I visited a chain of hobby and gift shops. They want a foldable mini quadcopter, without a camera, as a first drone for beginners aged 14 and up. They would take 100,000 a year.

What they need:
- Styling like a small sports car, in their orange, black and silver.
- Ready to fly at no more than 50 g, so that it does little harm indoors.
- Folded, with propellers on, it fits a gift-box insert of 90 x 75 x 40 mm. Open, it spans at most 190 mm in any direction, turning propellers included.
- 6.5 minutes of mixed flying, reckoned at 11.5 W on average.
- Batteries that a beginner swaps without tools. They charge on the chain's own USB lead: one 3.7 V lithium cell, two-pole BT2.0 connector with pins on the lead. Cells must have passed UN 38.3.
- Control at 30 m in the open on 2.4 GHz. The pilot must be able to tell nose from tail at dusk.
- Dry use only, indoors or in still air.

Beginners land badly. A hard landing puts 5 N upward under one rotor. A knock puts 10 N sideways on a rotor. Neither may break anything, and nor may a 10 N press on the power button. Opened, it must stay open against 3 N sideways at a rotor, yet fold by hand with less than 6 N.

Works cost should stay under 9 dollars with battery, without transmitter. The buyer was firm on this.

We are an ordinary toy and small-appliance maker. We have moulding presses, paint booths, ultrasonic welding and assembly lines. Around us are toolmakers, stampers, die casters, turning and spring shops, foam converters, extruders, board assemblers, and dealers in motors, cells and fasteners.

---

**What 50 g and 6.5 minutes leave**

At the 50 g limit each rotor lifts 12.5 g in hover. I aim for 46 g, or 11.5 g a rotor.

The flight takes 11.5 W x 0.108 h = 1.24 Wh. A 300 mAh cell holds 1.11 Wh and falls short. A 380 mAh cell holds 1.41 Wh, weighs 9.6 g and measures 38 x 16 x 8 mm, so I take that, bought with its protection board.

The propellers are 50 mm across. For the same lift, ideal hover power rises as diameter falls. I estimate 2.6 A from the cell in hover, or 9.6 W; 40 mm propellers would need a quarter more, 12 W, which is over the average before any climbing. With 70 mm propellers on my motor centres the diagonal span would be 191 mm, over the limit.

Brushless motors would last longer, but each needs a three-phase controller. The 9 dollar aim settles it: four coreless brushed 7 x 16 mm motors, each switched by one MOSFET, with the propeller straight on the shaft. The motor gives 0.56 N mm/A and takes 0.13 A unloaded. Hover at about 1.0 A needs 0.49 N mm against 0.6 rated. Full throttle at about 1.6 A needs 0.82, above the continuous rating but below the 1.05 peak. I expect some 19 g of thrust a rotor at 3.7 V, to be tested.

**Folding four rotors round each other**

The arms swing level under the body's corners, on vertical pivots. If both pairs swung rearward, the rear pods would end 62 mm behind the middle; with the nose 38 mm ahead, that makes 100 mm against the 90 allowed. So the rear arms fold forward by 106 degrees and the front arms rearward by 90, outside them.

A straight front arm would then hit the folded rear pod. Its centreline would pass 5.6 mm from that pod's axis, where the pod's radius and half a beam need 7.4. So the front arm is cranked and clears the pod by at least 0.6 mm. The price is a sequence: blades lengthwise, rear arms first, then front. Folded, it measures 79 x 67 x 35 mm.

Each pod is motor holder and landing foot in one, which saves separate legs. Four ribs at 6.8 mm grip the 7.0 mm can, and a soft buffer under the motor stands 0.3 mm below the foot.

**Holding an arm open**

Three newtons at a front rotor, 37.6 mm from its pivot, is 113 N mm. A plain friction joint, with a friction of 0.2 at a mean radius of 2.6 mm on two faces, would need over 100 N of clamping through a small screw, for good, in plastic that creeps.

Instead each hollow knuckle houses a coil spring and an acetal face cam, whose three teeth drop into notches in the chassis' ear. At 21.5 N on 45 degree flanks, 2.7 mm from the axis, the teeth alone give 2.7 x 21.5 x 1.5 = 87 N mm. Friction on the cam's keys and under the retainer brings my estimate to 130. That is 3.5 N at a front rotor and 4.6 N at a rear one. The teeth rest on the flanks, so they press the arm against its stop at both ends of travel. The spring also draws the retainer up against the ear and takes out the axial play.

Ten newtons the other way goes into the stop: 376 N mm at a lever of 4.9 mm is 77 N. The contact patch is about 0.95 x 3.8 mm, so it bears 21 MPa, and a buttress ties the block to the nose.

In a hard landing the front ear's root sees 5 N x 40 mm = 200 N mm. The 1.9 mm ear alone, 7.6 mm wide, would reach 44 MPa, about where ABS yields. The stop blocks therefore run into the chassis wall and stand 3.9 mm above the ear, so they carry most of it.

The arms are PA6, which bends where ABS would crack. Near the front root the beam's two walls, 0.8 x 4 mm, see 166 N mm / 4.3 mm³ = 39 MPa without counting the ribs.

**Body, battery and board**

The chassis is an ABS tub with walls of 1.25 mm. A battery hatch in the belly would cut the floor that ties the ears together, so the pack slides in from the tail. It stands 8 mm out of the bay for finger and thumb, and a sprung tongue on its lid catches in the deck. Case and lid are welded ultrasonically, which needs no screws and keeps fingers off the cell.

The deck roofs the bay and carries the flight board. A 10 N press on the button goes through switch and board to two ribs on the deck. The nearer rib takes two thirds of it. Over a 21 mm span that is 35 N mm, and the rib, 1.25 x 3.3 mm with the deck's thickness, sees about 15 MPa.

Orange shell, black surround and silver canopy are separate ABS mouldings. Colour then comes from the resin, and only canopy and fins are sprayed. At 100,000 a year moulding suits every plastic piece. I keep walls near 1 mm with 0.6 degrees of draft, and let the tools reach most undercuts through notches. Side slides remain for the fins' slots in the shell and the windows over the chassis' two hooks, which catch the folded rear arms.

**Wiring and building**

Each motor's two 0.6 mm leads rise in a duct in the pod, run under the arm, climb a groove in the knuckle and leave it on the pivot's axis. Folding twists them but doesn't pull them. Plugs rated 2 A join them to the board. The BT2.0 pair carries 9 A against the 8 A I expect at most. A 31 mm wire, a quarter wave at 2.4 GHz, is the antenna. A white lamp marks the nose and a red one the tail.

Buffers, motors, springs and cams go into the arms; the arms go onto the chassis, with retainers and screws from below. Deck and board follow as one unit, then the motor plugs from above. The shell, already carrying canopy and fins, closes with four screws from below. Button, propellers and battery come last. All ten screws have the same 1.4 mm thread. For a motor change, four screws free the shell and the plug pulls off.

**Against the brief**

- Styling: met, by colour and form.
- Mass: to be tested with guards on; 46 g without them leaves 4 g for all four.
- Folded size: met, 79 x 67 x 35 mm against 90 x 75 x 40 mm.
- Open span: to be tested with guards on; 171 mm on the diagonal without them leaves each 9.5 mm beyond the blade tips.
- 6.5 minutes: to be tested; the energy leaves 12 per cent.
- Tool-free battery and the chain's lead: met; a thumb frees the tongue, and the pack is one 3.7 V cell with BT2.0 sleeves for the lead's pins.
- UN 38.3: to be tested; I'll buy only cells that come with the report.
- 30 m of control: to be tested.
- Nose from tail at dusk: met from ahead and behind, by white and red lamps; from the side and from below, to be tested, as shell and board hide the red one there. If the white one isn't enough, the tail needs a lamp outside the shell.
- Dry use: met; the body is vented and unsealed.
- 5 N landing: to be tested, above all where the leads' notch weakens the knuckle.
- 10 N sideways: missed. A knock toward the fold gets past the detent, and a front propeller still turning then strikes the rear one. The guards called for below must keep the blades apart, and I'll test arms and stops with them on.
- 10 N on the button: to be tested; the deck sees only about 15 MPa, but the bought switch must stand it too.
- Stays open at 3 N, folds below 6 N: to be tested; I expect 3.5 to 4.6 N.
- 9 dollars: not costed; quotes for parts, moulding and assembly, guards included, must be added up before tools are ordered. Brushed motors, pods that serve as feet, one screw thread and little paint serve it.

I accept some weak spots. Thrust falls to about 1.4 times the weight near the end of a charge. The fins are glued, so a broken one is not easily replaced.

Full throttle overloads the motors if held, and that stays open: 1.6 A against 1.2 A rated makes 1.8 times the rated heat. The board only caps each motor at 2 A. Before release its processor must also limit the time above 1.2 A, which a heating test has to set.

The blades have no guards, and that I can't accept: they can cut a finger or injure an eye. Safe blades are a need that this design misses. Before release each propeller must get a guard that comes off for folding, and mass, span, thrust, flying time and cost must be checked with it on.

Three things have to be worked out for it. The rear blades' tips pass between knuckle and fin, so a closed ring couldn't be taken off there; it must be open toward the body, yet stiff enough to keep the blades apart in a knock. Its catch on the pod must stand that knock and still let go by hand. And the four guards need a place in the gift box, since the insert leaves only 5 mm above the folded drone. The model doesn't have these guards yet; it still shows bare propellers.

design.py (build123d, millimetres) builds the pieces and their assembly, and ends with product, the parts list, where each made piece names the folder of its shop programs. Its other words: bodies: what moves as one, the first standing still; joins: how the copies of a body hold; joints: a tree, each at 0 in the pose drawn; after: joints that move first; holds_by: the pair that keeps a setting, or hand, or load; stops: copies that meet at the end of a range; followers: pushed along until they touch; springs: their two ends; cables: drawn only; order: each copy with the way it comes from, and how far; show: about six seconds of the product at work; comes_out: pulls right out; limbs: a latch, tab or flap that bends as part of its piece; yearly: how many are made in a year; spec: the ratings, loads, sizes and flows of such a product; drives: what moves each axis; balances: it walks, flies, swims or balances. Part 1 of 2:

FILE: design.py
"""Foldable mini quadcopter. The nose points to -y, the aircraft's left is +x."""

import math
from functools import cache

from build123d import *


# ---------------------------------------------------------------- general
WALL = 1.0  # ABS mouldings
DRAFT = 0.6
GAP = 0.1  # seam between covers
PILOT_D, SCREW_HOLE_D, BOSS_D = 1.1, 1.6, 3.2  # for 1.4 mm thread-forming screws

# ---------------------------------------------------------------- axes, left side
FRONT_PIVOT, FRONT_MOTOR, FRONT_FOLD = (15.5, -26), (51, -38.5), 90
REAR_PIVOT, REAR_REACH, REAR_SWEEP, REAR_FOLD = (15.8, 28.2), 28.3, 22, 106

# ---------------------------------------------------------------- motor, propeller, pod
MOTOR_D, MOTOR_L, MOTOR_Z, SHAFT_D, SHAFT_L = 7, 16, 1.7, 0.8, 3.5  # coreless 716; the hub is pressed on flush with the shaft's tip
PROP_R, HUB_D, HUB_H, HUB_Z = 25, 4.8, 3.4, 18
BLADE = [  # radius, height, chord, angle, thickness, thickness of the edges: as thin as nylon fills
    (1.4, 1.35, 2.6, 30, 1.1, 0.5), (4.5, 1.2, 4.2, 28, 0.85, 0.4), (8.5, 1.0, 5.6, 22.5, 0.68, 0.24), (13, 0.95, 6.2, 17, 0.68, 0.24),
    (17.5, 0.95, 5.8, 13.5, 0.68, 0.24), (21, 0.95, 5, 11.5, 0.68, 0.24), (23.5, 0.95, 3.8, 10.5, 0.58, 0.24), (PROP_R, 0.95, 1.8, 10, 0.58, 0.24)]
BLADE_CAMBER = 0.06  # of the chord: the underside is hollow
BEAD_D, BLADE_BEAD_R = 1.2, 5.5  # a bead on the blades of propeller B and on the two arms that take it
HUB_BORE_D, HUB_GRIP_D = 1, 0.7  # three flats in the bore grip the 0.8 shaft
FOOT_Z, POD_FLOOR_Z = 0.3, 1.0
CAGE_R, COLLAR_R, COLLAR_Z, COLLAR_TOP = 4.5, 5.25, 9.8, 15.2
POD_BORE_D, POD_GRIP_D = MOTOR_D + 0.25, MOTOR_D - 0.2  # the bore clears a 7 mm can, four straight ribs grip it
WINDOW_W, WINDOW_Z, WINDOW_ANGLES = 1.4, 5.6, (-90, 0, 90)
SLIT_W, SLIT_TOP, SLIT_ANGLES = 1.2, 6.4, (-135, -45, 45, 135)
DUCT_REACH, DUCT_W = 5.9, 4.4
LEAD_D, LEAD_BEND, LEAD_GRIP = 0.6, 1.8, 1.1  # AWG 28, its least radius, and the gap that grips a pair
PLUG_WAY_W, PLUG_WAY_Z = 3, 6.1  # window in the duct's back, which a motor's plug, 1.4 thick, passes on edge
BUFFER_D, BUFFER_FLANGE_D = 3.2, 4.4

# ---------------------------------------------------------------- arms, about their pivots
ARM_WALL, ARM_Z, ARM_TOP, WEB_Z = 0.8, 10.6, 14.6, 11.9
KNUCKLE_R, KNUCKLE_TOP, KNUCKLE_WALL = 4.3, 17, 0.8
JOURNAL_D, JOURNAL_PLAY, DOG_W, DOG_H = 3.4, 0.2, 1.0, 0.6
FRONT_BEAM = [(0.5, -5.4), (9.8, -6.7), (23.5, -14.7), (33, -14.7), (33, -10.4), (23.2, -9.2), (13.4, 1.8), (0.5, 1.8)]
FRONT_RIB = [(0.6, -6), (2.6, -6), (3.4, -4.3), (18.5, -4.4), (18, -3.6), (4.6, -3.4), (3, -2.4), (0.6, -3.8)]  # spreads into the knuckle
FRONT_UNDER_RIBS = [[(0.6, -6.5), (14, -9), (14, -7.9), (5.5, -2.9), (3, -2), (0.6, -3.8)], [(3.6, 0.7), (12, 0.7), (12, 2), (3.2, 2)]]
REAR_UNDER_RIB = [(2.5, -3), (16, -3), (16, -1.7), (6, -1.1), (3.4, -0.9)]
POD_BLEND = [(-9, 1.5), (-4, 1.5), (-4, 3.2), (-6.4, 2.6), (-9, 2.1)]  # of the beam's wall into the collar
REAR_BEAM = [(0, -2.8), (REAR_REACH - 2.5, -2.15), (REAR_REACH - 2.5, 2.15), (0, 2.8)]
FRONT_KEEPERS = [((9, -1.6), 9), ((26.2, -12.2), 4.4)]  # place and span of the lead keepers
REAR_KEEPERS = [((8.5, 0), 4.6), ((18, 0), 4.2)]
# The leads lie in a groove that runs up the outside of the knuckle and over its top to the axis, where folding only twists them
FRONT_GROOVE, REAR_GROOVE, GROOVE_R, GROOVE_Z = 40, 54, 3.65, 16.6  # its angle; radius and height of the leads in it
FRONT_NOTCH, REAR_NOTCH = -15, 0  # from this angle the knuckle's foot is notched, from the beam's channel to the groove
FRONT_BEAD, REAR_BEAD = (26.5, -9.7), (19, 2.2)
CATCH_LUG_AT, CATCH_LUG_L, CATCH_LUG_Z = 11.2, 3.7, 9.95
CLIP_REACH, CLIP_W = 8.8, 2.2
STOP_LUG_R, STOP_LUG_ANGLES, STOP_LUG_TOP = 5.2, (-71, -34), 12.6
STOP_STEP_R, STOP_STEP_TO, STOP_STEP_TOP = 4.9, -49, 14.2  # the lug's upper tier

# ---------------------------------------------------------------- detents: a sprung face cam in each knuckle
# The spring (15.4 N/mm) presses the cam on the ear with 15 N, and with 21.5 N on the lands. Its three teeth stay on the notches' flanks
# and so hold the arm against its stop, open or folded.
# It lets go at about 130 N mm (friction 0.2): 3.5 N at a front pod, 4.6 N at a rear one.
# The same 15 N draw the retainer against the ear, so the arm has no play: rocking it takes over 30 N mm, full thrust gives 9.
CAM_R, CAM_T, CAM_PLAY = 3.4, 0.9, 0.06
TOOTH_ANGLES, TOOTH_H, TOOTH_TIP, TOOTH_FLANK, TOOTH_R = (60, 180, 300), 0.55, 16, 45, 2.7  # from the liner; the tip in degrees; the flank at this radius
# The liner carries the knuckle's wall on behind the leads' notch and groove, and is the cam's first key
LINER_AT, LINER_SPAN = -18, 76  # its middle, from the groove; in degrees
FRONT_LINER, REAR_LINER = FRONT_GROOVE + LINER_AT, REAR_GROOVE + LINER_AT
KEYS, KEY_R = [(120, 1.0), (240, 1.0)], 2.7  # ribs in the knuckle that turn the cam: angle from the liner and width; inner radius of all three
SPRING_WIRE, SPRING_D, SPRING_COILS, SPRING_FREE, SPRING_SEAT_Z = 0.7, 5, 2, 5.15, 15.7
SPRING_Z = ARM_Z + CAM_T
SPRING_L = SPRING_SEAT_Z - SPRING_Z
RETAINER_R, RETAINER_T = 3.3, 1.0
WASHER_HEAD_D = 4  # of the pivot screws

# ---------------------------------------------------------------- chassis
BELLY_Z, FLOOR_Z, DECK_Z = 8.6, 9.6, 20.6
EAR_R, EAR_TOP = 4.8, 10.5
CAM_LIFT = TOOTH_H - (ARM_Z - EAR_TOP)
BLOCK_R, BLOCK_TOP = 6, 14.4
FRONT_OPEN_BLOCK, FRONT_FOLDED_BLOCK, REAR_BLOCK_FROM = (190, 279), (98, 170), 42  # angles of the stops round their pivots
BUTTRESS = [(9.3, -29.75), (12.6, -30.7), (12.6, -26.5), (10.2, -26.5)]  # from the front arm's open stop to the nose
REAR_BUTTRESS = [(1.2, -1), (4.6, -1), (5.9, 2.2), (5.9, 4.3), (1.2, 5.8)]  # of the rear arm's open stop, in the arm's axes
SKID_X, SKID_Z, SKIDS_Y = (8.4, 9.6), 5.7, [(-28, -16), (22, 32.5)]  # take a fall, which would else land on the pivot screws
BAY_X, WAIST_X, TUB_X, TUB_WALL = 9.7, 10.95, 12.1, 1.25
NOSE_Y, TAIL_Y, TUB_Y = -29.8, 33, -18
TIE_Y, TIE_T = 23.5, 0.7  # the floor is thicker between the rear ears
SILL_W, SILL_Y, SILL_Z = 11, -32.4, 12.6
HOOK_Y, HOOK_W, HOOK_ROOT_X, HOOK_X, HOOK_TOP = 17.6, 3, 5.5, 14.5, 10.35
HOOK_GAP, HOOK_WINDOW_TOP = (HOOK_Y - HOOK_W / 2 - 1, HOOK_Y + HOOK_W / 2 + 1), HOOK_TOP + 1.2
FRONT_SCREW, REAR_SCREW, SCREW_SEAT_Z, LUG_W = (5.9, -24.7), (12.35, 22), 19.4, 3.7
LAMP_Z, LAMP_Y, LAMP_SEAT_R, LAMP_FLANGE_R, LAMP_BOSS_Y = 17.2, -28.65, 1.55, 1.9, -30.8  # seat of a 3 mm LED
TENON_Y, TENON_L, TENON_H, TENON_TAPER = 2, 3.4, 1.4, 12  # notches in the walls that place the deck
MOUTH = 0.5  # lead-in round the battery bay
GUIDE_RIBS_Y, WELL_D = (-12, -1, 10), 3.2
COOLING_Y, COOLING_GRID, COOLING_SLOT = -1, (4, 12, 4, 2), (9, 1.6)  # pitches and counts, size

# ---------------------------------------------------------------- deck, board, battery
DECK_TOP = DECK_Z + WALL
DECK = [(5, -30.9), (16.5, -28.3), (19.9, -24), (20, -17.2), (14.8, -15.8), (14.8, 0), (13.7, 16), (13.4, 23.8),
        (12.3, 24.8), (12.1, 28.6), (9.4, 33.4), (5, 35.3)]
BEARERS_Y, BEARER_X, BEARER_T = (21.8, 25.4), 10.4, 1.25  # carry the push on the button to the chassis' walls, past the battery latch
PEG_D, BOARD_REST, DECK_PEGS = 1.2, (10.4, -8.5), [(10.3, -6.5), (10.3, 5)]  # under the board, inside the chassis' walls
LEAD_EYES, EYE_D = [((12, -21), (15, -15)), ((11.7, 26.4), (14, 26.4))], 1.6  # each bell-mouthed eye, and where its slit runs out
SUPPLY_WINDOW, DECK_WINDOWS = ((0, -20.1), 9, 6.4), [(0, -6), (0, 6)]
BOARD_Z, BOARD_T, BOARD_SCREW = 23.9, 0.8, (9.3, 1)
BOARD = [(5.2, -22.7), (5.2, -17), (11.6, -17), (11.6, 18.5), (5, 18.5), (5, 31.3)]
BOARD_TOP = BOARD_Z + BOARD_T
FRONT_SOCKET, REAR_SOCKET, SOCKET_PITCH, SOCKET_H, PLUG_REACH = (8.5, -13.9), (8.5, 15.4), 1.2, 1.4, 2.3  # JST ACH, mated from above
SUPPLY_PADS, SUPPLY_HOLE_D, SUPPLY_LEAD_D = [(-3.4, -20.2), (3.4, -20.2)], 1.1, 1.4  # AWG 24, silicone
LAMP_PADS, LAMP_HOLE_D, LAMP_LEG = [(-1.27, -21.4), (1.27, -21.4)], 0.9, 0.5
ANTENNA_PAD, LEAD_HOLE_D, SWITCH_AT, TAIL_LAMP_AT = (4.2, -12.6), 0.6, (0, 24.2), (0, 29.7)
SWITCH_H, SWITCH_TRAVEL, BUTTON_FLOAT = 1.5, 0.25, 0.4  # the button lies on the switch, this far under its stop
FOAM_AT, FOAM_SIZE, FOAM_H, FOAM_CORNER_R = (0, 11.2), (10.8, 9.8), 3, 0.6
FOAM_WINDOW, FOAM_FRAME_H = (4.8, 3.8), 1.5  # round the barometer, which is 0.95 high
CELL_W, CELL_L, CELL_H, CELL_Y = 16, 38, 8, -15.2  # size 801638
CASE_X, CASE_Y, CASE_Z, CASE_WALL, LID_Z, LID_TOP = 9.55, (-20.8, 41), 9.65, 1.1, 19.3, 20.35
PLUG_W, PLUG_H, PLUG_L, PIN_PITCH = 6.2, 3.4, 4.4, 2.0  # BT2.0 battery connector
NOSE_LEAD_IN, TAIL_CHAMFER, BATTERY_TRAVEL = 0.7, 4.7, 58
GRIP_RIBS_Y, GRIP_H = (34.6, 37, 39.4), 0.7  # under the pack's end, which stands 8 out of the bay, opposite the thumb's ribs
DIRECTOR_W, DIRECTOR_H = 0.5, 0.25  # energy director on the case's rim
# The latch is a tongue of the lid: about 5 N on its ribs free the barb. The case's end shields it in a fall.
LATCH_W, LATCH_T, LATCH_ROOT_Y, LATCH_END_Y, LATCH_ANGLE, LATCH_ROOM = 10.4, 1.3, 24.4, 38.6, 6, 1.8
LATCH_BARB_Y, LATCH_BARB_W, LATCH_CATCH = (30.2, 33), 5, 0.6
THUMB_RIBS_Y, THUMB_W, THUMB_H = (36.3, 38), 7.4, 1.2
PLUG_Z = CASE_Z + CASE_WALL
SOCKET_Y, TAIL_BACK, TAIL_TOP = (-26.5, -21.9), 0.8, 14.6  # its solder tails turn upward behind it

# ---------------------------------------------------------------- shell and canopy
FRAME = [  # from nose to tail: foot (x, y, z), knee's inset and height, canopy edge (x, y, z), fullness
    ((0, -38.2, 18.5), 0.3, 22.7, (0, -32.7, 23), 0.75),
    ((6.8, -37.6, 18.5), 0.3, 22.7, (5, -32.4, 23), 0.75),
    ((11.6, -35.2, 18.5), 0.3, 22.8, (8.6, -31.3, 23.2), 0.75),
    ((13.8, -32.4, 18.8), 0.3, 22.8, (10.2, -29.9, 23.3), 0.85),
    ((14.7, -31.5, 19.6), 0.3, 22.8, (10.9, -29.1, 23.4), 0.95),
    ((17.3, -31.0, 20.2), 0.4, 22.8, (11.6, -28.2, 23.5), 1),
    ((18.0, -30.2, 20.4), 0.4, 22.8, (12.1, -27.3, 23.6), 1),
    ((20.3, -24.5, 20.4), 0.4, 23.2, (13.3, -23.6, 24), 1),
    ((21.7, -17.4, 20.4), 0.4, 23.2, (14.1, -17.6, 24.8), 1),
    ((21.5, -16.2, 20.4), 0.4, 23.2, (14.3, -15.6, 25.1), 1),
    ((18.2, -10.4, 20.4), 0.5, 24.3, (14.6, -11.4, 26), 0.9),
    ((17.0, -6.5, 20.4), 0.8, 26.5, (14.5, -6.6, 27), 0.95),
    ((16.6, 1, 20), 1.6, 28.4, (13.6, 1, 28.8), 0.95),
    ((16.1, 10, 18.4), 2.4, 30, (12.2, 10, 30.4), 0.95),
    ((15.7, 17, 18), 2.5, 29.7, (11.5, 16.5, 30.2), 0.95),
    ((15.1, 24, 18), 2.2, 28.7, (10.9, 22.5, 29.4), 0.9),
    ((14.0, 30, 18), 1.7, 27.6, (10.1, 25.8, 29.6), 0.75),
    ((11.6, 34.4, 18), 1.2, 26.8, (8.6, 27.2, 30.1), 0.6),
    ((6.5, 35.8, 18), 1.2, 27, (4.6, 27.8, 30.7), 0.6),
    ((0, 36, 18), 1.2, 27.2, (0, 28, 30.9), 0.6)]
RIM = [(-45, 19.9), (-33, 19.9), (-30.4, 21.6), (11.6, 21.6), (13.6, 19.2), (45, 19.2)]  # lower edge: y, z
DOME = [  # y, half width at the foot, half width at the knee, crown
    (-35, 17.5, 6.3, 20.4), (-31, 18, 7.5, 24.6), (-27, 18.4, 8.9, 27.7), (-22, 17.4, 10.6, 30.5), (-16, 16.8, 12.1, 32.7),
    (-8, 17.1, 12.8, 34.1), (0, 17.3, 12.6, 34.4), (8, 18.3, 11.6, 34), (16, 19.4, 10.6, 33.1), (23, 19.3, 10.1, 31.9),
    (30, 18.8, 10.2, 30)]
DOME_FOOT_Z, DOME_KNEE = 17, 3
SURROUND_WALL, BRIDGE_TOP = 1.15, 22.8
SURROUND_RIM = [(-40, 22.55), (-28, 22.55), (-26.8, BRIDGE_TOP), (-22, BRIDGE_TOP), (-16.5, 23.7), (-11.4, 24.8), (-6.6, 25.8),
                (1, 27.4), (10, 28.8), (16.5, 28.7), (30, 27.4)]  # lower edge: y, z
LEDGE = [(-29, 22), (-24, 25.6), (-16, 28), (-8.5, 29.2), (-3, 29.6), (5, 30), (14, 29.9), (24, 27)]  # under the canopy's seat: y, z
SURROUND_END_Y, NOSE_CATCH_W = 26.4, 3.8
CANOPY_SIDE = [(6.3, -30.9), (7.9, -26.3), (9.2, -21.8), (10.4, -13), (10.7, -5), (10, 3), (8.2, 14.5)]
CANOPY_NOTCH = [(2.9, -31.2), (2.1, -27.4)]
HOOD_R, HOOD_CROWN, HOOD_SKIRT, HOOD_EDGE_R = 33, (13.5, 34.7), 2.8, 0.8
HOOD = [(8.1, 11.7), (8.8, 22), (8.2, 29.6)]
SLOT_X, SLOT_Y, BUTTON_SINK, GUIDE_Z = 4.7, (19.6, 31.2), 0.7, 26.6
SKIRT_Z, SNAP_Y, SNAP_Z, SNAP_BARB = 26.6, (21.8, 24), (25.2, 30.8), 0.25  # the button's skirt and its two snap arms
VENTS, VENT_L, VENT_W, VENT_ANGLE = [(17.7, -18.9), (17, -21.1), (16.3, -23.3)], 3.3, 1.15, -44
VENT_DEPTH = 0.35
TAIL_LIGHT_W = 6  # of the window straight behind the tail light
NOSE_SLOT_W, NOSE_SLOT_Y, NOSE_PAD_Z = 4.4, -33.7, 20.9
BRIDGE_X, BRIDGE_W, FRONT_BOSS_TOP, REAR_BOSS_TOP = 13.6, 3.4, 25.45, 26.9
TAB_Y, TAB_W, TAB_X, BARB_W, BARB_X, BARB_Z = 0.5, 4.4, 13.1, 2.4, 14.2, 23.1  # the surround's side catches
FIN = [(15.2, 15.6), (22.3, 22.8), (20.7, 34.9), (12.6, 30), (14.3, 23)]
FIN_STEP = [(12.6, 30), (15.8, 31.9), (15.9, 29.4), (14.9, 27.6), (15, 23.6), (14.2, 23.2)]
FIN_Z, FIN_T, FIN_CANT = 22.65, 1.25, 7
FIN_TABS = [(17, 19.4, 13.2), (24.4, 27.4, 12.1)]  # from y, to y, in to x

LOW, HIGH = 5, 40  # levels below and above the whole body, to which cuts run
SIDES = (1, -1)
UP = (0, 0, 1)
ON_FLOOR = (Align.CENTER, Align.CENTER, Align.MIN)


# ================================================================ sketch helpers
def polar(r, angle, about=(0, 0)):
    return about[0] + r * math.cos(math.radians(angle)), about[1] + r * math.sin(math.radians(angle))


def both(half):
    """A left half outline, completed by its mirror image."""
    return [*half, *((-x, y) for x, y in reversed(half) if x)]


def sided(points, side):
    return [(side * x, y) for x, y in points][::side]


def rect(x0, x1, y0, y1):
    (x0, x1), (y0, y1) = sorted((x0, x1)), sorted((y0, y1))
    return [(x0, y0), (x1, y0), (x1, y1), (x0, y1)]


def inset(points, by):
    """A counter-clockwise outline, moved inward."""
    corners, moved = [Vector(*p) for p in points], []
    for before, here, after in zip(corners[-1:] + corners, corners, corners[1:] + corners):
        a, b = (Vector(UP).cross(way).normalized() for way in (here - before, after - here))
        moved.append(tuple(here + (a + b) * (by / (1 + a.dot(b))))[:2])
    return moved


def plan(points, z=0.0, radius=0.0):
    """A level face. radius: one for all corners, or one for each."""
    face = Face(Wire.make_polygon([(x, y, z) for x, y in points]))
    for corner, r in zip(points, radius if isinstance(radius, list) else [radius] * len(points)):
        if r:
            face = face.fillet_2d(r, [face.vertices().sort_by_distance((*corner, z))[0]])
    return face


def prism(points, z0, z1, draft=0.0, radius=0.0):
    """An outline drawn from z0 to z1; with draft it narrows toward z1."""
    if not draft:
        return Solid.extrude(plan(points, z0, radius), (0, 0, z1 - z0))
    far = inset(points, abs(z1 - z0) * math.tan(math.radians(draft)))
    return Solid.make_loft([plan(points, z0, radius).outer_wire(), plan(far, z1, radius).outer_wire()], ruled=True)


def post(at, d, z0, z1, draft=0.0):
    """A round post from z0 to z1; with draft it narrows toward z1."""
    base, height = Plane((*at, z0), x_dir=(1, 0, 0), z_dir=(0, 0, z1 - z0)), abs(z1 - z0)
    if not draft:
        return Solid.make_cylinder(d / 2, height, base)
    return Solid.make_cone(d / 2, d / 2 - height * math.tan(math.radians(draft)), height, base)


def ring_part(at, r0, r1, a0, a1, z):
    """The outline of part of a ring, counter-clockwise between two angles."""
    inner, outer = ([(*polar(r, a, at), z) for a in (a0, (a0 + a1) / 2, a1)] for r in (r0, r1))
    return Wire([Edge.make_three_point_arc(*outer), Edge.make_line(outer[2], inner[2]),
                 Edge.make_three_point_arc(*inner[::-1]), Edge.make_line(inner[0], outer[0])])


def sector(at, r0, r1, angles, z0, z1, draft=0.0):
    """Part of a ring, drawn from z0 to z1; with draft it narrows toward z1."""
    less = abs(z1 - z0) * math.tan(math.radians(draft))
    turn = math.degrees(less / r0)
    return Solid.make_loft([ring_part(at, r0, r1, *angles, z0), ring_part(at, r0 + less, r1 - less, angles[0] + turn, angles[1] - turn, z1)], ruled=True)


def across(profile, x0, x1):
    """A side profile (y, z), drawn across the aircraft."""
    return Solid.extrude(Face(Wire.make_polygon([(x0, y, z) for y, z in profile])), (x1 - x0, 0, 0))


def along(profile, y0, y1):
    """A cross profile (x, z), drawn along the aircraft."""
    return Solid.extrude(Face(Wire.make_polygon([(x, y0, z) for x, z in profile])), (0, y1 - y0, 0))


def turned(profile):
    """A half section (r, z), revolved about z."""
    return Solid.revolve(Face(Wire.make_polygon([(r, 0, z) for r, z in profile])), 360, Axis.Z)


def paired(shape):
    return [shape, shape.mirror(Plane.YZ)]


# ================================================================ sculpted bodies
def faired(points):
    """The points of a fair curve that a left half's control points give."""
    flip = lambda p: Vector(-p.X, p.Y, p.Z)
    ring = [flip(points[1]), *points, flip(points[-2])]
    return [(a + b * 4 + c) / 6 for a, b, c in zip(ring, ring[1:], ring[2:])]


def loop(points):
    """A closed, symmetric curve from a left half's control points."""
    ways = [Vector(points[1].X, 0, 0), Vector(-points[-2].X, 0, 0)]
    half = Edge.make_spline(faired(points), ways, parameters=list(range(len(points))), scale=False)
    return Wire([half, half.mirror(Plane.YZ)])


def outward(points):
    """The level normals of a left half outline."""
    ring = [Vector(-points[1].X, points[1].Y), *points, Vector(-points[-2].X, points[-2].Y)]
    return [Vector(b.Y - a.Y, a.X - b.X).normalized() for a, b in zip(ring, ring[2:])]


@cache
def hull(depth=0.0):
    """The shell's body, or what lies a depth inside its skin. Its top lies within the canopy's opening."""
    feet, edges = [Vector(r[0]) for r in FRAME], [Vector(r[3]) for r in FRAME]
    profiles = []
    for (_, lean, high, _, full), foot, edge, out, rim_out in zip(FRAME, feet, edges, outward(feet), outward(edges)):
        knee = Vector(foot.X, foot.Y, high) - out * lean
        top = (edge - knee).cross(rim_out.cross(Vector(UP))).normalized()
        top = top if top.Z > 0 else -top
        edge += (edge - knee).normalized() * (0.5 + depth / 2)
        foot, knee, edge = foot - out * depth, knee - (out + top) * (depth / (1 + out.dot(top))), edge - top * depth
        profiles.append((foot, foot + (knee - foot) * full, edge + (knee - edge) * full, edge))
    rings = [[a * (1 - t) ** 3 + b * 3 * t * (1 - t) ** 2 + c * 3 * t * t * (1 - t) + d * t ** 3 for a, b, c, d in profiles]
             for t in (k / 8 for k in range(9))]
    base = loop([Vector(p.X * 1.005, p.Y * 1.002, 16 - depth) for p in rings[0]])
    lid = loop([Vector(p.X * 0.4, p.Y * 0.7, 30.5 - depth) for p in rings[-1]])
    rings = [loop(ring) for ring in rings]
    skins = [Shell.make_loft([base, rings[0]], ruled=True), Shell.make_loft(rings), Shell.make_loft([rings[-1], lid], ruled=True)]
    return Solid(Shell([Face(base), *(face for skin in skins for face in skin.faces()), Face(lid)])).fix()


@cache
def dome(depth=0.0):
    """The canopy's body, or what lies a depth inside its skin."""
    sections = []
    for k, (y, foot, knee, crown) in enumerate(DOME):
        before, after = DOME[max(k - 1, 0)], DOME[min(k + 1, len(DOME) - 1)]
        drop = depth * math.hypot(1, (after[3] - before[3]) / (after[0] - before[0]))
        lean = (foot - knee) / (crown - DOME_FOOT_Z)
        side = depth * math.hypot(1, lean * drop / depth) if depth else 0
        a, b, c = Vector(foot - side, y, DOME_FOOT_Z), Vector(knee - side + lean * drop, y, crown - drop), Vector(0, y, crown - drop)
        half = [(a * (1 - t) ** 2 + b * 2 * DOME_KNEE * t * (1 - t) + c * t * t) / (1 + 2 * (DOME_KNEE - 1) * t * (1 - t))
                for t in (0, 0.04, 0.1, 0.18, 0.3, 0.45, 0.6, 0.74, 0.85, 0.94, 1)]
        points = [*half, *(Vector(-p.X, y, p.Z) for p in half[-2::-1])]
        sections.append(Wire([Edge.make_spline(points, parameters=list(range(len(points)))), Edge.make_line(points[-1], points[0])]))
    return Solid.make_loft(sections)


def opening(less=0.0):
    """The shell's opening for the canopy."""
    edges = [Vector(x, y, 10) for *_, (x, y, _), _ in FRAME]
    return Solid.extrude(Face(loop([p - out * less for p, out in zip(edges, outward(edges))])), (0, 0, 30))


def hood_ball(depth=0.0):
    return Solid.make_sphere(HOOD_R - depth, Plane((0, HOOD_CROWN[0], HOOD_CROWN[1] - HOOD_R), z_dir=(1, 0, 0), x_dir=(0, 0, -1)))


def hood_plan(less=0.0, z0=22):
    return prism(inset(both(HOOD), less), z0, 40, radius=[2.8 - less, 30, 2.4 - less, 2.4 - less, 30, 2.8 - less])


def canopy_plan(more=0.0, notched=True):
    """The outline of the silver canopy."""
    side = [(x + more, y - more * (k == 0), 10) for k, (x, y) in enumerate(CANOPY_SIDE)]
    notch = [(x - more, y - more, 10) for x, y in (CANOPY_NOTCH if notched else CANOPY_NOTCH[:1])]
    flip = lambda points: [(-x, y, z) for x, y, z in points]
    front = Wire.make_polygon([side[0], *notch, *flip(notch[::-1]), flip(side)[0]], close=False)
    face = Face(Wire([Edge.make_spline(side), Edge.make_line(side[-1], flip(side)[-1]), Edge.make_spline(flip(side)), *front.edges()]))
    if notched:
        face = face.fillet_2d(0.7, [v for v in face.vertices() if v.Y < 0])
    return Solid.extrude(face, (0, 0, 30))


def below_rim(lift=0.0):
    return across([*((y, z + lift) for y, z in RIM), (45, 5), (-45, 5)], -30, 30)


def below_surround(lift=0.0):
    return across([*((y, z + lift) for y, z in SURROUND_RIM), (30, 5), (-40, 5)], -30, 30)


def slot_plan(more=0.0):
    return rect(-SLOT_X - more, SLOT_X + more, SLOT_Y[0] - more, SLOT_Y[1] + more)


def bridge_plan(more=0.0):
    """The bar across the shell's opening that carries the front bosses."""
    return rect(-BRIDGE_X - more, BRIDGE_X + more, FRONT_SCREW[1] - BRIDGE_W / 2, FRONT_SCREW[1] + BRIDGE_W / 2)


def button_slot():
    return prism(slot_plan(), GUIDE_Z - 2, 36, -DRAFT, 0.6)


def vents(less=0.0, draft=0.0):
    with BuildPart() as ovals:
        with BuildSketch(Plane.XY.offset(DECK_TOP)):
            for side in SIDES:
                with Locations(*sided(VENTS, side)):
                    SlotOverall(VENT_L - 2 * less, VENT_W - 2 * less, rotation=side * VENT_ANGLE)
        extrude(amount=3.5, taper=draft)
    return ovals.part


def tail_window():
    return prism(rect(-TAIL_LIGHT_W / 2, TAIL_LIGHT_W / 2, SLOT_Y[1] - 1, 40), BOARD_Z, HIGH, -DRAFT)


def bay_mouth(lift=0.0):
    """The notch in the shell's tail for the battery and the deck."""
    return prism(rect(-BAY_X - 0.3, BAY_X + 0.3, 30, 45), 15, DECK_TOP + 0.05 + lift)


def nose_slot():
    """The notch in the shell's edge ahead of the surround."""
    return prism(rect(-NOSE_SLOT_W / 2, NOSE_SLOT_W / 2, NOSE_SLOT_Y, -31), NOSE_PAD_Z + WALL, 36, radius=0.5)


def fin_slots():
    """The two slots of the left fin, which a side core forms."""
    return [prism(rect(x - 0.5, 40, y0 - GAP, y1 + GAP), FIN_Z - 0.075, FIN_Z + WALL + 0.075) for y0, y1, x in FIN_TABS]


# ================================================================ covers
@cache
def make_shell():
    with BuildPart() as hood:
        add(hood_ball() & hood_plan())
        fillet(hood.faces().filter_by(GeomType.SPHERE)[0].edges(), HOOD_EDGE_R)
        add(hood_ball(HOOD_SKIRT), mode=Mode.SUBTRACT)
    with BuildPart() as inside:  # bosses, catches and the bridge
        add(prism(bridge_plan(0.8), DECK_TOP, 26) - opening(-0.02))
        add(prism(rect(-3.2, 3.2, NOSE_SLOT_Y - 0.9, -32), NOSE_PAD_Z, 24) - opening(-0.02))
        add(paired(prism(rect(TAB_X, 17, TAB_Y - 0.55, TAB_Y + 0.55), 30, BARB_Z + 0.05, DRAFT) - opening(-0.02)))
        add(paired(post(REAR_SCREW, BOSS_D + 0.1, 29, DECK_TOP, DRAFT)))
        add(hull(WALL / 2), mode=Mode.INTERSECT)
        add(opening(-0.02) & prism(rect(-20, 20, 15, 25), REAR_BOSS_TOP, 35), mode=Mode.SUBTRACT)
    with BuildPart() as shell:
        add(hull())
        add(opening(), mode=Mode.SUBTRACT)
        add(hood.part)
        add(hull(WALL), mode=Mode.SUBTRACT)
        add(hood_ball(WALL) & hood_plan(WALL + 0.15, 26), mode=Mode.SUBTRACT)
        add(below_rim(), mode=Mode.SUBTRACT)
        add(prism(slot_plan(WALL + 0.2), 35, GUIDE_Z, DRAFT) & hood_ball(WALL / 2) & prism(rect(-9, 9, 15, 29.4), 20, 40))  # button guide
        add(button_slot(), mode=Mode.SUBTRACT)
        add(inside.part)
        add(prism(bridge_plan(), DECK_TOP, BRIDGE_TOP - 0.02))
        add(paired(post(FRONT_SCREW, BOSS_D, DECK_TOP, FRONT_BOSS_TOP - 0.7, DRAFT)))
        add(paired(post(FRONT_SCREW, BOSS_D - 0.07, FRONT_BOSS_TOP - 0.7, FRONT_BOSS_TOP, 30)))
        add(paired(post(FRONT_SCREW, PILOT_D, DECK_TOP, 26)), mode=Mode.SUBTRACT)
        add(paired(post(REAR_SCREW, PILOT_D, DECK_TOP, REAR_BOSS_TOP - 0.95)), mode=Mode.SUBTRACT)
        for at in (FRONT_SCREW, REAR_SCREW):
            add(paired(post(at, SCREW_HOLE_D, DECK_TOP, DECK_TOP + 0.3, 42)), mode=Mode.SUBTRACT)  # lead-in
        add(vents(), mode=Mode.SUBTRACT)
        add(nose_slot(), mode=Mode.SUBTRACT)
        add(tail_window(), mode=Mode.SUBTRACT)
        add(bay_mouth(), mode=Mode.SUBTRACT)
        add([slot for left in fin_slots() for slot in paired(left)], mode=Mode.SUBTRACT)
    return shell.part


def barb_way():
    """The notch in the surround's edge through which the cavity reaches the left barb."""
    return prism(rect(TAB_X - 0.08, 16, TAB_Y - BARB_W / 2 - 0.02, TAB_Y + BARB_W / 2 + 0.02), BARB_Z, 36, -DRAFT)


def side_catch():
    """The surround's left catch: a leg that stands on the deck, with a barb that snaps under a rib of the shell."""
    foot = DECK_TOP + GAP
    with BuildPart() as catch:
        add(prism(rect(TAB_X - WALL - 0.2, TAB_X, TAB_Y - TAB_W / 2, TAB_Y + TAB_W / 2), 32, foot, DRAFT) & dome(WALL / 2))
        add(along([(TAB_X - 0.5, foot), (TAB_X - 0.1, foot), (BARB_X, BARB_Z - 0.4), (BARB_X, BARB_Z), (TAB_X - 0.5, BARB_Z)],
                  TAB_Y - BARB_W / 2, TAB_Y + BARB_W / 2))
    return catch.part


@cache
def make_surround():
    with BuildPart() as surround:
        add(dome() & opening(GAP))
        add(dome(WALL + SURROUND_WALL) & opening(GAP + SURROUND_WALL + 0.05), mode=Mode.SUBTRACT)
        add((dome(SURROUND_WALL) & opening(GAP + SURROUND_WALL)) - canopy_plan(SURROUND_WALL, False), mode=Mode.SUBTRACT)
        add(dome(SURROUND_WALL) & opening(GAP + SURROUND_WALL) & across([*LEDGE, (24, LOW), (-29, LOW)], -20, 20), mode=Mode.SUBTRACT)
        add(canopy_plan(GAP) - dome(WALL + 0.05), mode=Mode.SUBTRACT)  # seat of the canopy
        add(canopy_plan(-WALL), mode=Mode.SUBTRACT)
        add(hood_plan(-GAP), mode=Mode.SUBTRACT)
        add(prism(rect(-9, 9, SURROUND_END_Y, 32), 20, 40), mode=Mode.SUBTRACT)
        add(below_surround(), mode=Mode.SUBTRACT)
        add(paired(side_catch()))
        add(paired(barb_way()), mode=Mode.SUBTRACT)
        nose = [(-31.4, 23.5), (-31.4, NOSE_PAD_Z - 1.05), (-32.4, NOSE_PAD_Z - 1.05), (-33.05, NOSE_PAD_Z - 0.35), (-33.05, NOSE_PAD_Z - 0.05),
                (-32.5, NOSE_PAD_Z - 0.05), (-32.5, 22.8)]
        add(across(nose, -NOSE_CATCH_W / 2, NOSE_CATCH_W / 2))  # hooks under the shell's nose
    return surround.part


@cache
def make_canopy():
    with BuildPart() as canopy:
        add(dome() & canopy_plan())
        add(dome(WALL), mode=Mode.SUBTRACT)
        add(hood_plan(-GAP), mode=Mode.SUBTRACT)
    return canopy.part


def snap_slits():
    """The slits that free the button's snap arms, from side to side."""
    return [prism(rect(-SLOT_X, SLOT_X, y, y + WALL), SKIRT_Z, 36, DRAFT) for y in (SNAP_Y[0] - WALL, SNAP_Y[1])]


@cache
def make_button():
    # Goes in last, from above: it lands on the switch, and two barbs snap under the shell's guide
    stem_z, barb_z, side = BOARD_TOP + SWITCH_H, GUIDE_Z - BUTTON_FLOAT, SLOT_X - 0.12
    (y0, y1), tip_z, tip_x = SNAP_Y, SNAP_Z[0], SLOT_X + SNAP_BARB
    with BuildPart() as button:
        add(prism(slot_plan(-0.12), SKIRT_Z, 36, DRAFT, 0.6) & hood_ball(BUTTON_SINK))
        for room in (prism(slot_plan(-0.27 - WALL), SKIRT_Z, 36, DRAFT), *snap_slits()):
            add(room & hood_ball(BUTTON_SINK + WALL + 0.3), mode=Mode.SUBTRACT)
        add(post(SWITCH_AT, 1.7, 31.7, stem_z, DRAFT))
        add(paired(along([(side - WALL, tip_z), (side - 0.05, tip_z), (tip_x, barb_z - 0.3), (tip_x, barb_z), (side, barb_z), (side, SKIRT_Z),
                          (side - WALL, SKIRT_Z)], y0, y1)))
    return button.part


def fin_plane():
    """The plane of the left fin's underside."""
    return Location((14, 0, FIN_Z - 0.1), (0, -FIN_CANT, 0)) * Location((-14, 0, 0))


@cache
def make_left_fin():
    corners = [0, 3, 1.2, 0, 0]
    bevelled = [(FIN[0][0], FIN[0][1] + 1.2), (FIN[1][0] - 0.35, FIN[1][1] + 0.7), (FIN[2][0] - 0.3, FIN[2][1] - 0.4), (FIN[3][0], FIN[3][1] - 0.2), FIN[4]]
    with BuildPart() as blade:
        add(prism(FIN, 0, 0.5, radius=corners))
        shoulder = [(x0 + 0.35 * (x1 - x0), y0 + 0.35 * (y1 - y0)) for (x0, y0), (x1, y1) in zip(FIN, bevelled)]
        loft([plan(FIN, 0.5, corners), plan(shoulder, FIN_T - 0.28, corners), plan(bevelled, FIN_T, corners)])  # the edges are rounded over
        add(prism(FIN_STEP, FIN_T - 0.3, FIN_T + 0.3) & prism(bevelled, 0, 3))
    with BuildPart() as fin:
        add(blade.part.moved(fin_plane()))
        add(hull(-0.06), mode=Mode.SUBTRACT)
        for y0, y1, x in FIN_TABS:
            add(prism(rect(x, x + 2.6, y0, y1), FIN_Z, FIN_Z + WALL))
    return fin.part


def mirrored(part, plane=Plane.YZ):
    with BuildPart() as other:
        add(part)
        mirror(about=plane, mode=Mode.REPLACE)
    return other.part


def make_right_fin():
    return mirrored(make_left_fin())


# ================================================================ arms
def pod_room():
    """What the upper core forms in a pod: motor seat, collar, windows and the leads' duct, which has a floor."""
    bore, grip, rib_top = POD_BORE_D / 2, POD_GRIP_D / 2, COLLAR_TOP - 0.2
    with BuildPart() as room:
        add(turned([(0, 0), (BUFFER_D / 2 + 0.05, 0), (BUFFER_D / 2 + 0.05, POD_FLOOR_Z), (bore, POD_FLOOR_Z),
                    (bore + 0.1, ARM_Z - 0.3), (bore + 0.35, ARM_Z), (CAGE_R + 0.03, ARM_Z), (CAGE_R + 0.1, 17), (0, 17)]))
        rib = turned([(grip, 0), (COLLAR_R, 0), (COLLAR_R, rib_top), (grip + 0.35, rib_top), (grip, rib_top - 0.7)])
        rib &= prism(rect(3, 6, -0.52, 0.52), 0, rib_top, DRAFT)
        for angle in SLIT_ANGLES:  # each rib stands over a slit, whose steel forms its lower end
            add(rib.rotate(Axis.Z, angle), mode=Mode.SUBTRACT)
        for angle in WINDOW_ANGLES:
            window = prism(rect(3, 5, -WINDOW_W / 2, WINDOW_W / 2), ARM_Z + 0.1, WINDOW_Z, 1) & post((0, 0), 2 * CAGE_R + 0.06, 0, 12)
            add(window.rotate(Axis.Z, angle))
        add(prism(rect(ARM_WALL - DUCT_REACH - 0.1, -2.2, -1.35, 1.35), ARM_Z + 0.1, POD_FLOOR_Z + 0.1, DRAFT))
        add(prism(rect(-DUCT_REACH - 0.3, -3, -PLUG_WAY_W / 2, PLUG_WAY_W / 2), PLUG_WAY_Z, 17, -DRAFT))
    return room.part


@cache
def pod_body():
    """A pod's outside, with its duct toward -x."""
    with BuildPart() as pod:
        add(turned([(0, FOOT_Z), (CAGE_R - 0.55, FOOT_Z), (CAGE_R - 0.11, FOOT_Z + 0.45), (CAGE_R, COLLAR_Z), (COLLAR_R - 0.3, COLLAR_Z),
                    (COLLAR_R, ARM_Z), (COLLAR_R - 0.05, COLLAR_TOP), (0, COLLAR_TOP)]))
        add(prism(rect(-DUCT_REACH - 0.1, 0, -DUCT_W / 2, DUCT_W / 2), ARM_Z, FOOT_Z, DRAFT, 0.7))
        blend = prism(POD_BLEND, ARM_Z, ARM_TOP - 0.02, DRAFT)
        add([blend, blend.mirror(Plane.XZ)])
        for angle in SLIT_ANGLES:
            add(prism(rect(3.1, 5, -SLIT_W / 2, SLIT_W / 2), 0, SLIT_TOP, 1).rotate(Axis.Z, angle), mode=Mode.SUBTRACT)
    return pod.part


def lead_groove(angle):
    """The leads' groove in a knuckle; its floor follows their two bends."""
    floor, crest, half = GROOVE_R - LEAD_D / 2, GROOVE_R - LEAD_BEND, LEAD_D / 2
    with BuildPart() as groove:
        with BuildSketch(Plane.XZ):
            with BuildLine():
                Polyline((crest - LEAD_BEND - half, GROOVE_Z + LEAD_BEND), (KNUCKLE_R + 1, GROOVE_Z + LEAD_BEND), (KNUCKLE_R + 1, ARM_Z),
                         (floor + 0.05, ARM_Z), (floor, GROOVE_Z - LEAD_BEND))
                RadiusArc((floor, GROOVE_Z - LEAD_BEND), (crest, GROOVE_Z - half), half - LEAD_BEND)
                RadiusArc((crest, GROOVE_Z - half), (crest - LEAD_BEND - half, GROOVE_Z + LEAD_BEND), LEAD_BEND + half)
            make_face()
        extrude(amount=LEAD_GRIP, both=True)
        add(prism(rect(-1, KNUCKLE_R + 0.35, 0.04 - LEAD_GRIP / 2, LEAD_GRIP / 2 - 0.04), ARM_Z, 18, -DRAFT), mode=Mode.INTERSECT)
    return groove.part.rotate(Axis.Z, angle)


def lead_notch(start, groove):
    """The leads' way from the beam's channel to the groove, open downward; its back runs out at a tangent, its roof is rounded where they turn up."""
    r, back = LEAD_BEND - LEAD_D / 2, GROOVE_R - 0.2
    run_out = prism(rect(0, back, -KNUCKLE_R, 0), LOW, HIGH).rotate(Axis.Z, groove + LINER_AT)
    roof = plan(rect(-LEAD_GRIP / 2, -9, WEB_Z, LOW + HIGH), 0, [0, r, 0, 0])
    roof = Solid.extrude(Plane.YZ * roof, (KNUCKLE_R + 1, 0, 0)).rotate(Axis.Z, groove)
    return sector((0, 0), back, KNUCKLE_R + 0.25, (start, groove), ARM_Z, WEB_Z + r) - run_out - roof


def keeper(span):
    """A bar across the beam's channel, into whose funnelled gap the leads are pushed."""
    half = LEAD_GRIP / 2
    gap = [(-half - 0.3, ARM_Z), (half + 0.3, ARM_Z), (half, ARM_Z + 0.35), (half, WEB_Z), (-half, WEB_Z), (-half, ARM_Z + 0.35)]
    return prism(rect(-0.35, 0.35, -span / 2, span / 2), ARM_Z, WEB_Z) - across(gap, -1, 1)


def arm(beam, corners, motor_at, keepers, groove, notch, ribs, bead):
    """An arm about its pivot: an H-section beam between a pod and a hollow knuckle, which houses the detent."""
    r, liner = JOURNAL_D / 2, groove + LINER_AT
    with BuildPart() as part:
        add(prism(beam, ARM_Z, ARM_TOP, DRAFT, corners))
        add(prism(inset(beam, ARM_WALL), ARM_TOP, WEB_Z + ARM_WALL, DRAFT), mode=Mode.SUBTRACT)
        add(prism(inset(beam, ARM_WALL), ARM_Z, WEB_Z), mode=Mode.SUBTRACT)  # lead channel
        for at, span in keepers:
            add(keeper(span).moved(Location(at)) & prism(inset(beam, ARM_WALL / 2), ARM_Z, ARM_TOP))
        add(ribs)
        if bead:
            add(post(bead, BEAD_D, ARM_Z, ARM_TOP - 0.8, DRAFT))
        add(turned([(0, ARM_Z), (KNUCKLE_R, ARM_Z), (KNUCKLE_R - 0.07, KNUCKLE_TOP - 0.3), (KNUCKLE_R - 0.35, KNUCKLE_TOP), (0, KNUCKLE_TOP)]))
        add(post((0, 0), 2 * (KNUCKLE_R - KNUCKLE_WALL), ARM_Z, SPRING_SEAT_Z, DRAFT), mode=Mode.SUBTRACT)
        add(turned([(0, BELLY_Z), (r - 0.25, BELLY_Z), (r, BELLY_Z + 0.3), (r, ARM_Z), (r + 0.05, SPRING_SEAT_Z), (0, SPRING_SEAT_Z)]))  # journal
        add(sector((0, 0), KEY_R, KNUCKLE_R - 0.4, (liner - LINER_SPAN / 2, liner + LINER_SPAN / 2), ARM_Z, SPRING_SEAT_Z, -DRAFT))
        for angle, width in KEYS:
            add(prism(rect(KEY_R - 0.05, KNUCKLE_R - 0.4, -width / 2 - 0.05, width / 2 + 0.05), SPRING_SEAT_Z, ARM_Z, DRAFT).rotate(Axis.Z, liner + angle))
        add(post((0, 0), PILOT_D, BELLY_Z, SPRING_SEAT_Z), mode=Mode.SUBTRACT)
        add(paired(prism(rect(1, 3, -DOG_W / 2, DOG_W / 2), BELLY_Z, BELLY_Z + DOG_H + 0.1)), mode=Mode.SUBTRACT)
        add(lead_groove(groove), mode=Mode.SUBTRACT)
        add(lead_notch(notch, groove), mode=Mode.SUBTRACT)
        add(pod_body().moved(Location(motor_at)))
        add(pod_room().moved(Location(motor_at)), mode=Mode.SUBTRACT)
    return part.part


FRONT_POD = (FRONT_MOTOR[0] - FRONT_PIVOT[0], FRONT_MOTOR[1] - FRONT_PIVOT[1])
REAR_POD = (REAR_REACH, 0)
REAR_MOTOR = polar(REAR_REACH, REAR_SWEEP, REAR_PIVOT)


@cache
def front_arm(bead=None):
    """The front arm, as it lies on the left side."""
    within = prism(inset(FRONT_BEAM, ARM_WALL / 2), ARM_Z, ARM_TOP)
    ribs = [prism(FRONT_RIB, WEB_Z + ARM_WALL, ARM_TOP - 0.1) & within, *(prism(rib, ARM_Z, WEB_Z) & within for rib in FRONT_UNDER_RIBS)]
    return arm(FRONT_BEAM, [0, 2, 2, 0, 0, 1, 1, 0], FRONT_POD, FRONT_KEEPERS, FRONT_GROOVE, FRONT_NOTCH, ribs, bead)


@cache
def rear_arm(bead=None):
    """The rear arm, as it lies on the left side."""
    x0, x1, face = CATCH_LUG_AT - CATCH_LUG_L / 2, CATCH_LUG_AT + CATCH_LUG_L / 2, -2.5
    with BuildPart() as clip:  # U-shaped rib by the root
        with BuildSketch(Plane.XY.offset(WEB_Z + ARM_WALL)):
            SlotCenterToCenter(2 * CLIP_REACH, CLIP_W)
            SlotCenterToCenter(2 * CLIP_REACH, CLIP_W - 1.2, mode=Mode.SUBTRACT)
            split(bisect_by=Plane.YZ.offset(2))
        extrude(amount=1.7)
    under = prism(REAR_UNDER_RIB, ARM_Z, WEB_Z) & prism(inset(REAR_BEAM, ARM_WALL / 2), ARM_Z, ARM_TOP)
    with BuildPart() as part:
        add(arm(REAR_BEAM, 0, REAR_POD, REAR_KEEPERS, REAR_GROOVE, REAR_NOTCH, [clip.part, under], bead))
        add(across([(face + 0.1, ARM_Z), (face - 0.35, CATCH_LUG_Z), (face - 0.6, CATCH_LUG_Z), (face - 0.95, ARM_Z), (face - 0.9, WEB_Z - 0.2),
                    (face + 0.1, WEB_Z + 0.2)], x0, x1))  # lug for the chassis' hook
        add(sector((0, 0), KNUCKLE_R - 0.4, STOP_LUG_R, STOP_LUG_ANGLES, ARM_Z, STOP_LUG_TOP))
        add(sector((0, 0), KNUCKLE_R - 0.4, STOP_STEP_R, (STOP_LUG_ANGLES[0], STOP_STEP_TO), STOP_LUG_TOP, STOP_STEP_TOP))
    return part.part

def make_front_left_arm():
    return front_arm()


def make_front_right_arm():
    return mirrored(front_arm(FRONT_BEAD))


def make_rear_left_arm():
    return rear_arm(REAR_BEAD)


def make_rear_right_arm():
    return mirrored(rear_arm())


def cam_lobe(r0, r1, angles, top):
    """A tooth of the cam, or a notch for it, that hangs from a level. angles: where the tooth's middle may lie."""
    spread = math.degrees(1 / math.tan(math.radians(TOOTH_FLANK)) / TOOTH_R)  # a millimetre of height
    outlines = []
    for z in (top, top - TOOTH_H):
        half = TOOTH_TIP / 2 + spread * (z - ARM_Z + TOOTH_H)
        outlines.append(ring_part((0, 0), r0, r1, angles[0] - half, angles[1] + half, z))
    return Solid.make_loft(outlines, ruled=True)


@cache
def make_detent_cam():
    # Slides on the knuckle's three keys; its teeth ride from notch to notch on the ear
    bore, half = JOURNAL_D / 2 + GAP, LINER_SPAN / 2 + math.degrees(CAM_PLAY / KEY_R)
    with BuildPart() as cam:
        add(turned([(bore, ARM_Z), (CAM_R, ARM_Z), (CAM_R, SPRING_Z - 0.2), (CAM_R - 0.2, SPRING_Z), (bore, SPRING_Z)]))
        for angle in TOOTH_ANGLES:
            add(cam_lobe(bore + 0.1, CAM_R - 0.02, (angle, angle), ARM_Z))
        add(sector((0, 0), KEY_R - CAM_PLAY, 4, (-half, half), ARM_Z, SPRING_Z), mode=Mode.SUBTRACT)
        for angle, width in KEYS:
            add(prism(rect(KEY_R - CAM_PLAY, 4, -width / 2 - CAM_PLAY, width / 2 + CAM_PLAY), ARM_Z, SPRING_Z).rotate(Axis.Z, angle), mode=Mode.SUBTRACT)
    return cam.part


def make_detent_spring():
    with BuildPart() as spring:
        Cylinder(SPRING_D / 2, SPRING_L, align=ON_FLOOR)
        Hole(SPRING_D / 2 - SPRING_WIRE)
    return spring.part


@cache
def make_retainer():
    # Turns with its arm and bears under the ear
    with BuildPart() as retainer:
        Cylinder(RETAINER_R, RETAINER_T, align=(Align.CENTER, Align.CENTER, Align.MAX))
        chamfer(retainer.edges().sort_by(Axis.Z)[0], 0.3)
        Hole(SCREW_HOLE_D / 2)
        add(paired(prism(rect(1.02, JOURNAL_D / 2, -DOG_W / 2, DOG_W / 2), -0.1, DOG_H, 6)))  # tapered dogs centre in the journal's slots
    return retainer.part


# ================================================================ rotors
def blade_frames(hand):
    """Each blade section's plane, chord, thickness and edge. hand 1 lifts when it turns counter-clockwise."""
    return [(Location((r, 0, z), (hand * angle, 0, 0)), chord, thick, edge) for r, z, chord, angle, thick, edge in BLADE]


def propeller(hand):
    sections = []
    for place, chord, thick, edge in blade_frames(hand):
        nose, tail = ((place * Pos(0, way * chord / 2, 0)).position for way in (hand, -hand))
        land, camber = Vector(0, 0, edge / 2), BLADE_CAMBER * chord
        back, belly = ((place * Pos(0, hand * chord * 0.1, camber + way * thick / 2)).position for way in (1, -1))
        sections.append(Wire([Edge.make_spline([nose + land, back, tail + land]), Edge.make_line(tail + land, tail - land),
                              Edge.make_spline([tail - land, belly, nose - land]), Edge.make_line(nose - land, nose + land)]))
    blade, r = Solid.make_loft(sections), HUB_D / 2
    with BuildPart() as prop:
        add(turned([(0, 0), (r + 0.03, 0), (r - 0.02, HUB_H - 0.4), (r - 0.35, HUB_H), (r - 0.6, HUB_H), (r - 0.75, HUB_H - 0.2), (0, HUB_H - 0.2)]))
        with PolarLocations(0, 2):
            add(blade)
            if hand > 0:
                add(post((BLADE_BEAD_R, 0), BEAD_D, 1.4, 2.2, 15))
        with BuildSketch():
            RegularPolygon(HUB_GRIP_D / 2, 3, major_radius=False)
            Circle(HUB_BORE_D / 2, mode=Mode.INTERSECT)
        extrude(amount=HUB_H, mode=Mode.SUBTRACT)
        add(turned([(0, 0), (0.7, 0), (0.3, 0.35), (0, 0.35)]), mode=Mode.SUBTRACT)  # lead-in
    return prop.part


@cache
def make_propeller_a():
    return propeller(-1)


@cache
def make_propeller_b():
    return propeller(1)


def make_motor_can():
    # Can, end cap, bearing tube with its two bushes, and magnet
    r, top, bush = MOTOR_D / 2, MOTOR_L, SHAFT_D / 2 + 0.02
    with BuildPart() as can:
        add(turned([(0, 0), (r - 0.2, 0), (r, 0.2), (r, top - 0.3), (r - 0.3, top), (bush, top), (bush, top - 1.5), (0.75, top - 1.5), (0.75, 5.5),
                    (bush, 5.5), (bush, 4.2), (2.45, 4.2), (2.45, top - 2), (1.1, top - 2), (1.1, top - 0.4), (r - 0.35, top - 0.4),
                    (r - 0.35, 1.9), (1.0, 1.9), (1.0, 1), (0, 1)]))
        add(prism(rect(-r, LEAD_BEND - DUCT_REACH + ARM_WALL + LEAD_D, -0.7, 0.7), 0, 1.1), mode=Mode.SUBTRACT)  # the leads leave the cap sideways
    return can.part


def make_motor_rotor():
    # Shaft, commutator and cup winding
    r, tip = SHAFT_D / 2, MOTOR_L + SHAFT_L
    with BuildPart() as rotor:
        add(turned([(0, 1.03), (r, 1.03), (r, 1.3), (0.8, 1.3), (0.8, 2.8), (3, 2.8), (3, MOTOR_L - 1.4), (2.6, MOTOR_L - 1.4), (2.6, 3.9),
                    (r, 3.9), (r, tip - 0.1), (r - 0.1, tip), (0, tip)]))
    return rotor.part


def make_buffer():
    # The landing buffer under a motor
    with BuildPart() as buffer:
        Cylinder(BUFFER_D / 2, POD_FLOOR_Z, align=ON_FLOOR)
        fillet(buffer.edges().sort_by(Axis.Z)[0], 0.35)
        with Locations((0, 0, POD_FLOOR_Z)):
            Cylinder(BUFFER_FLANGE_D / 2, MOTOR_Z - POD_FLOOR_Z, align=ON_FLOOR)
    return buffer.part


# ================================================================ chassis and deck
TUB = both([(WAIST_X - 1.2, NOSE_Y), (WAIST_X, NOSE_Y + 1.2), (WAIST_X, TUB_Y - 2), (TUB_X, TUB_Y), (TUB_X, HOOK_Y),
            (WAIST_X, HOOK_Y + 1), (WAIST_X, TAIL_Y)])


def screw_lug():
    x, y = REAR_SCREW
    return rect(WAIST_X - 0.6, x + 1.2, y - LUG_W / 2, y + LUG_W / 2)


def screw_forks(z0, z1):
    """The rear screws' holes are open outward, where the shell leaves no room for a wall."""
    x, y = REAR_SCREW
    return paired(prism(rect(x, x + 3, y - SCREW_HOLE_D / 2, y + SCREW_HOLE_D / 2), z0, z1))


def ear(pivot):
    """The left ear on which an arm turns."""
    x, y = pivot
    with BuildPart() as part:
        add(post(pivot, 2 * EAR_R, BELLY_Z, EAR_TOP))
        add(prism(rect(WAIST_X - 0.5, x, y - EAR_R + 1, y + EAR_R - 1), BELLY_Z, EAR_TOP))
    return part.part


def stop_blocks():
    """The left stops: front open and folded, and the rear's for both."""
    inner, rear_face = KNUCKLE_R + 0.15, Location(REAR_PIVOT, REAR_SWEEP)
    front_open = sector(FRONT_PIVOT, inner, BLOCK_R, FRONT_OPEN_BLOCK, BELLY_Z, BLOCK_TOP, DRAFT)
    front_open -= prism(rect(FRONT_PIVOT[0] + FRONT_BEAM[0][0] - 0.02, 30, -40, -20), EAR_TOP, HIGH)
    front_folded = sector(FRONT_PIVOT, inner, BLOCK_R, FRONT_FOLDED_BLOCK, BELLY_Z, BLOCK_TOP, DRAFT)
    front_folded -= prism(rect(FRONT_PIVOT[0] - FRONT_BEAM[-1][1] - 0.02, 30, -30, -10), EAR_TOP, HIGH)
    folded_lug = 360 + REAR_SWEEP + STOP_LUG_ANGLES[0] - REAR_FOLD
    rear = sector(REAR_PIVOT, inner, BLOCK_R, (REAR_BLOCK_FROM, folded_lug - 0.2), BELLY_Z, BLOCK_TOP, DRAFT)
    rear += prism(REAR_BUTTRESS, BELLY_Z, BLOCK_TOP - 1.2, DRAFT).moved(rear_face) - post(REAR_PIVOT, 2 * inner + 0.4, LOW, HIGH)
    rear -= prism(inset(REAR_BEAM, -0.02), EAR_TOP, HIGH).moved(rear_face)
    buttress = prism(BUTTRESS, BELLY_Z, BLOCK_TOP - 0.2, DRAFT) - post(FRONT_PIVOT, 2 * inner + 0.4, EAR_TOP, HIGH)
    return [buttress, *(block & prism(rect(WAIST_X - 0.5, 30, -40, 40), 0, 20) for block in (front_open, front_folded, rear))]


def tenon(less=0.0):
    """The left notch in the chassis' wall, or the deck's tenon for it."""
    top = TENON_L / 2 - less
    foot, z = top - TENON_H * math.tan(math.radians(TENON_TAPER)), DECK_Z - TENON_H + 2 * less
    x0, x1 = (WAIST_X, TUB_X - 0.1) if less else (WAIST_X - 0.5, TUB_X + 0.5)
    return across([(TENON_Y - top, DECK_Z), (TENON_Y - foot, z), (TENON_Y + foot, z), (TENON_Y + top, DECK_Z)], x0, x1)
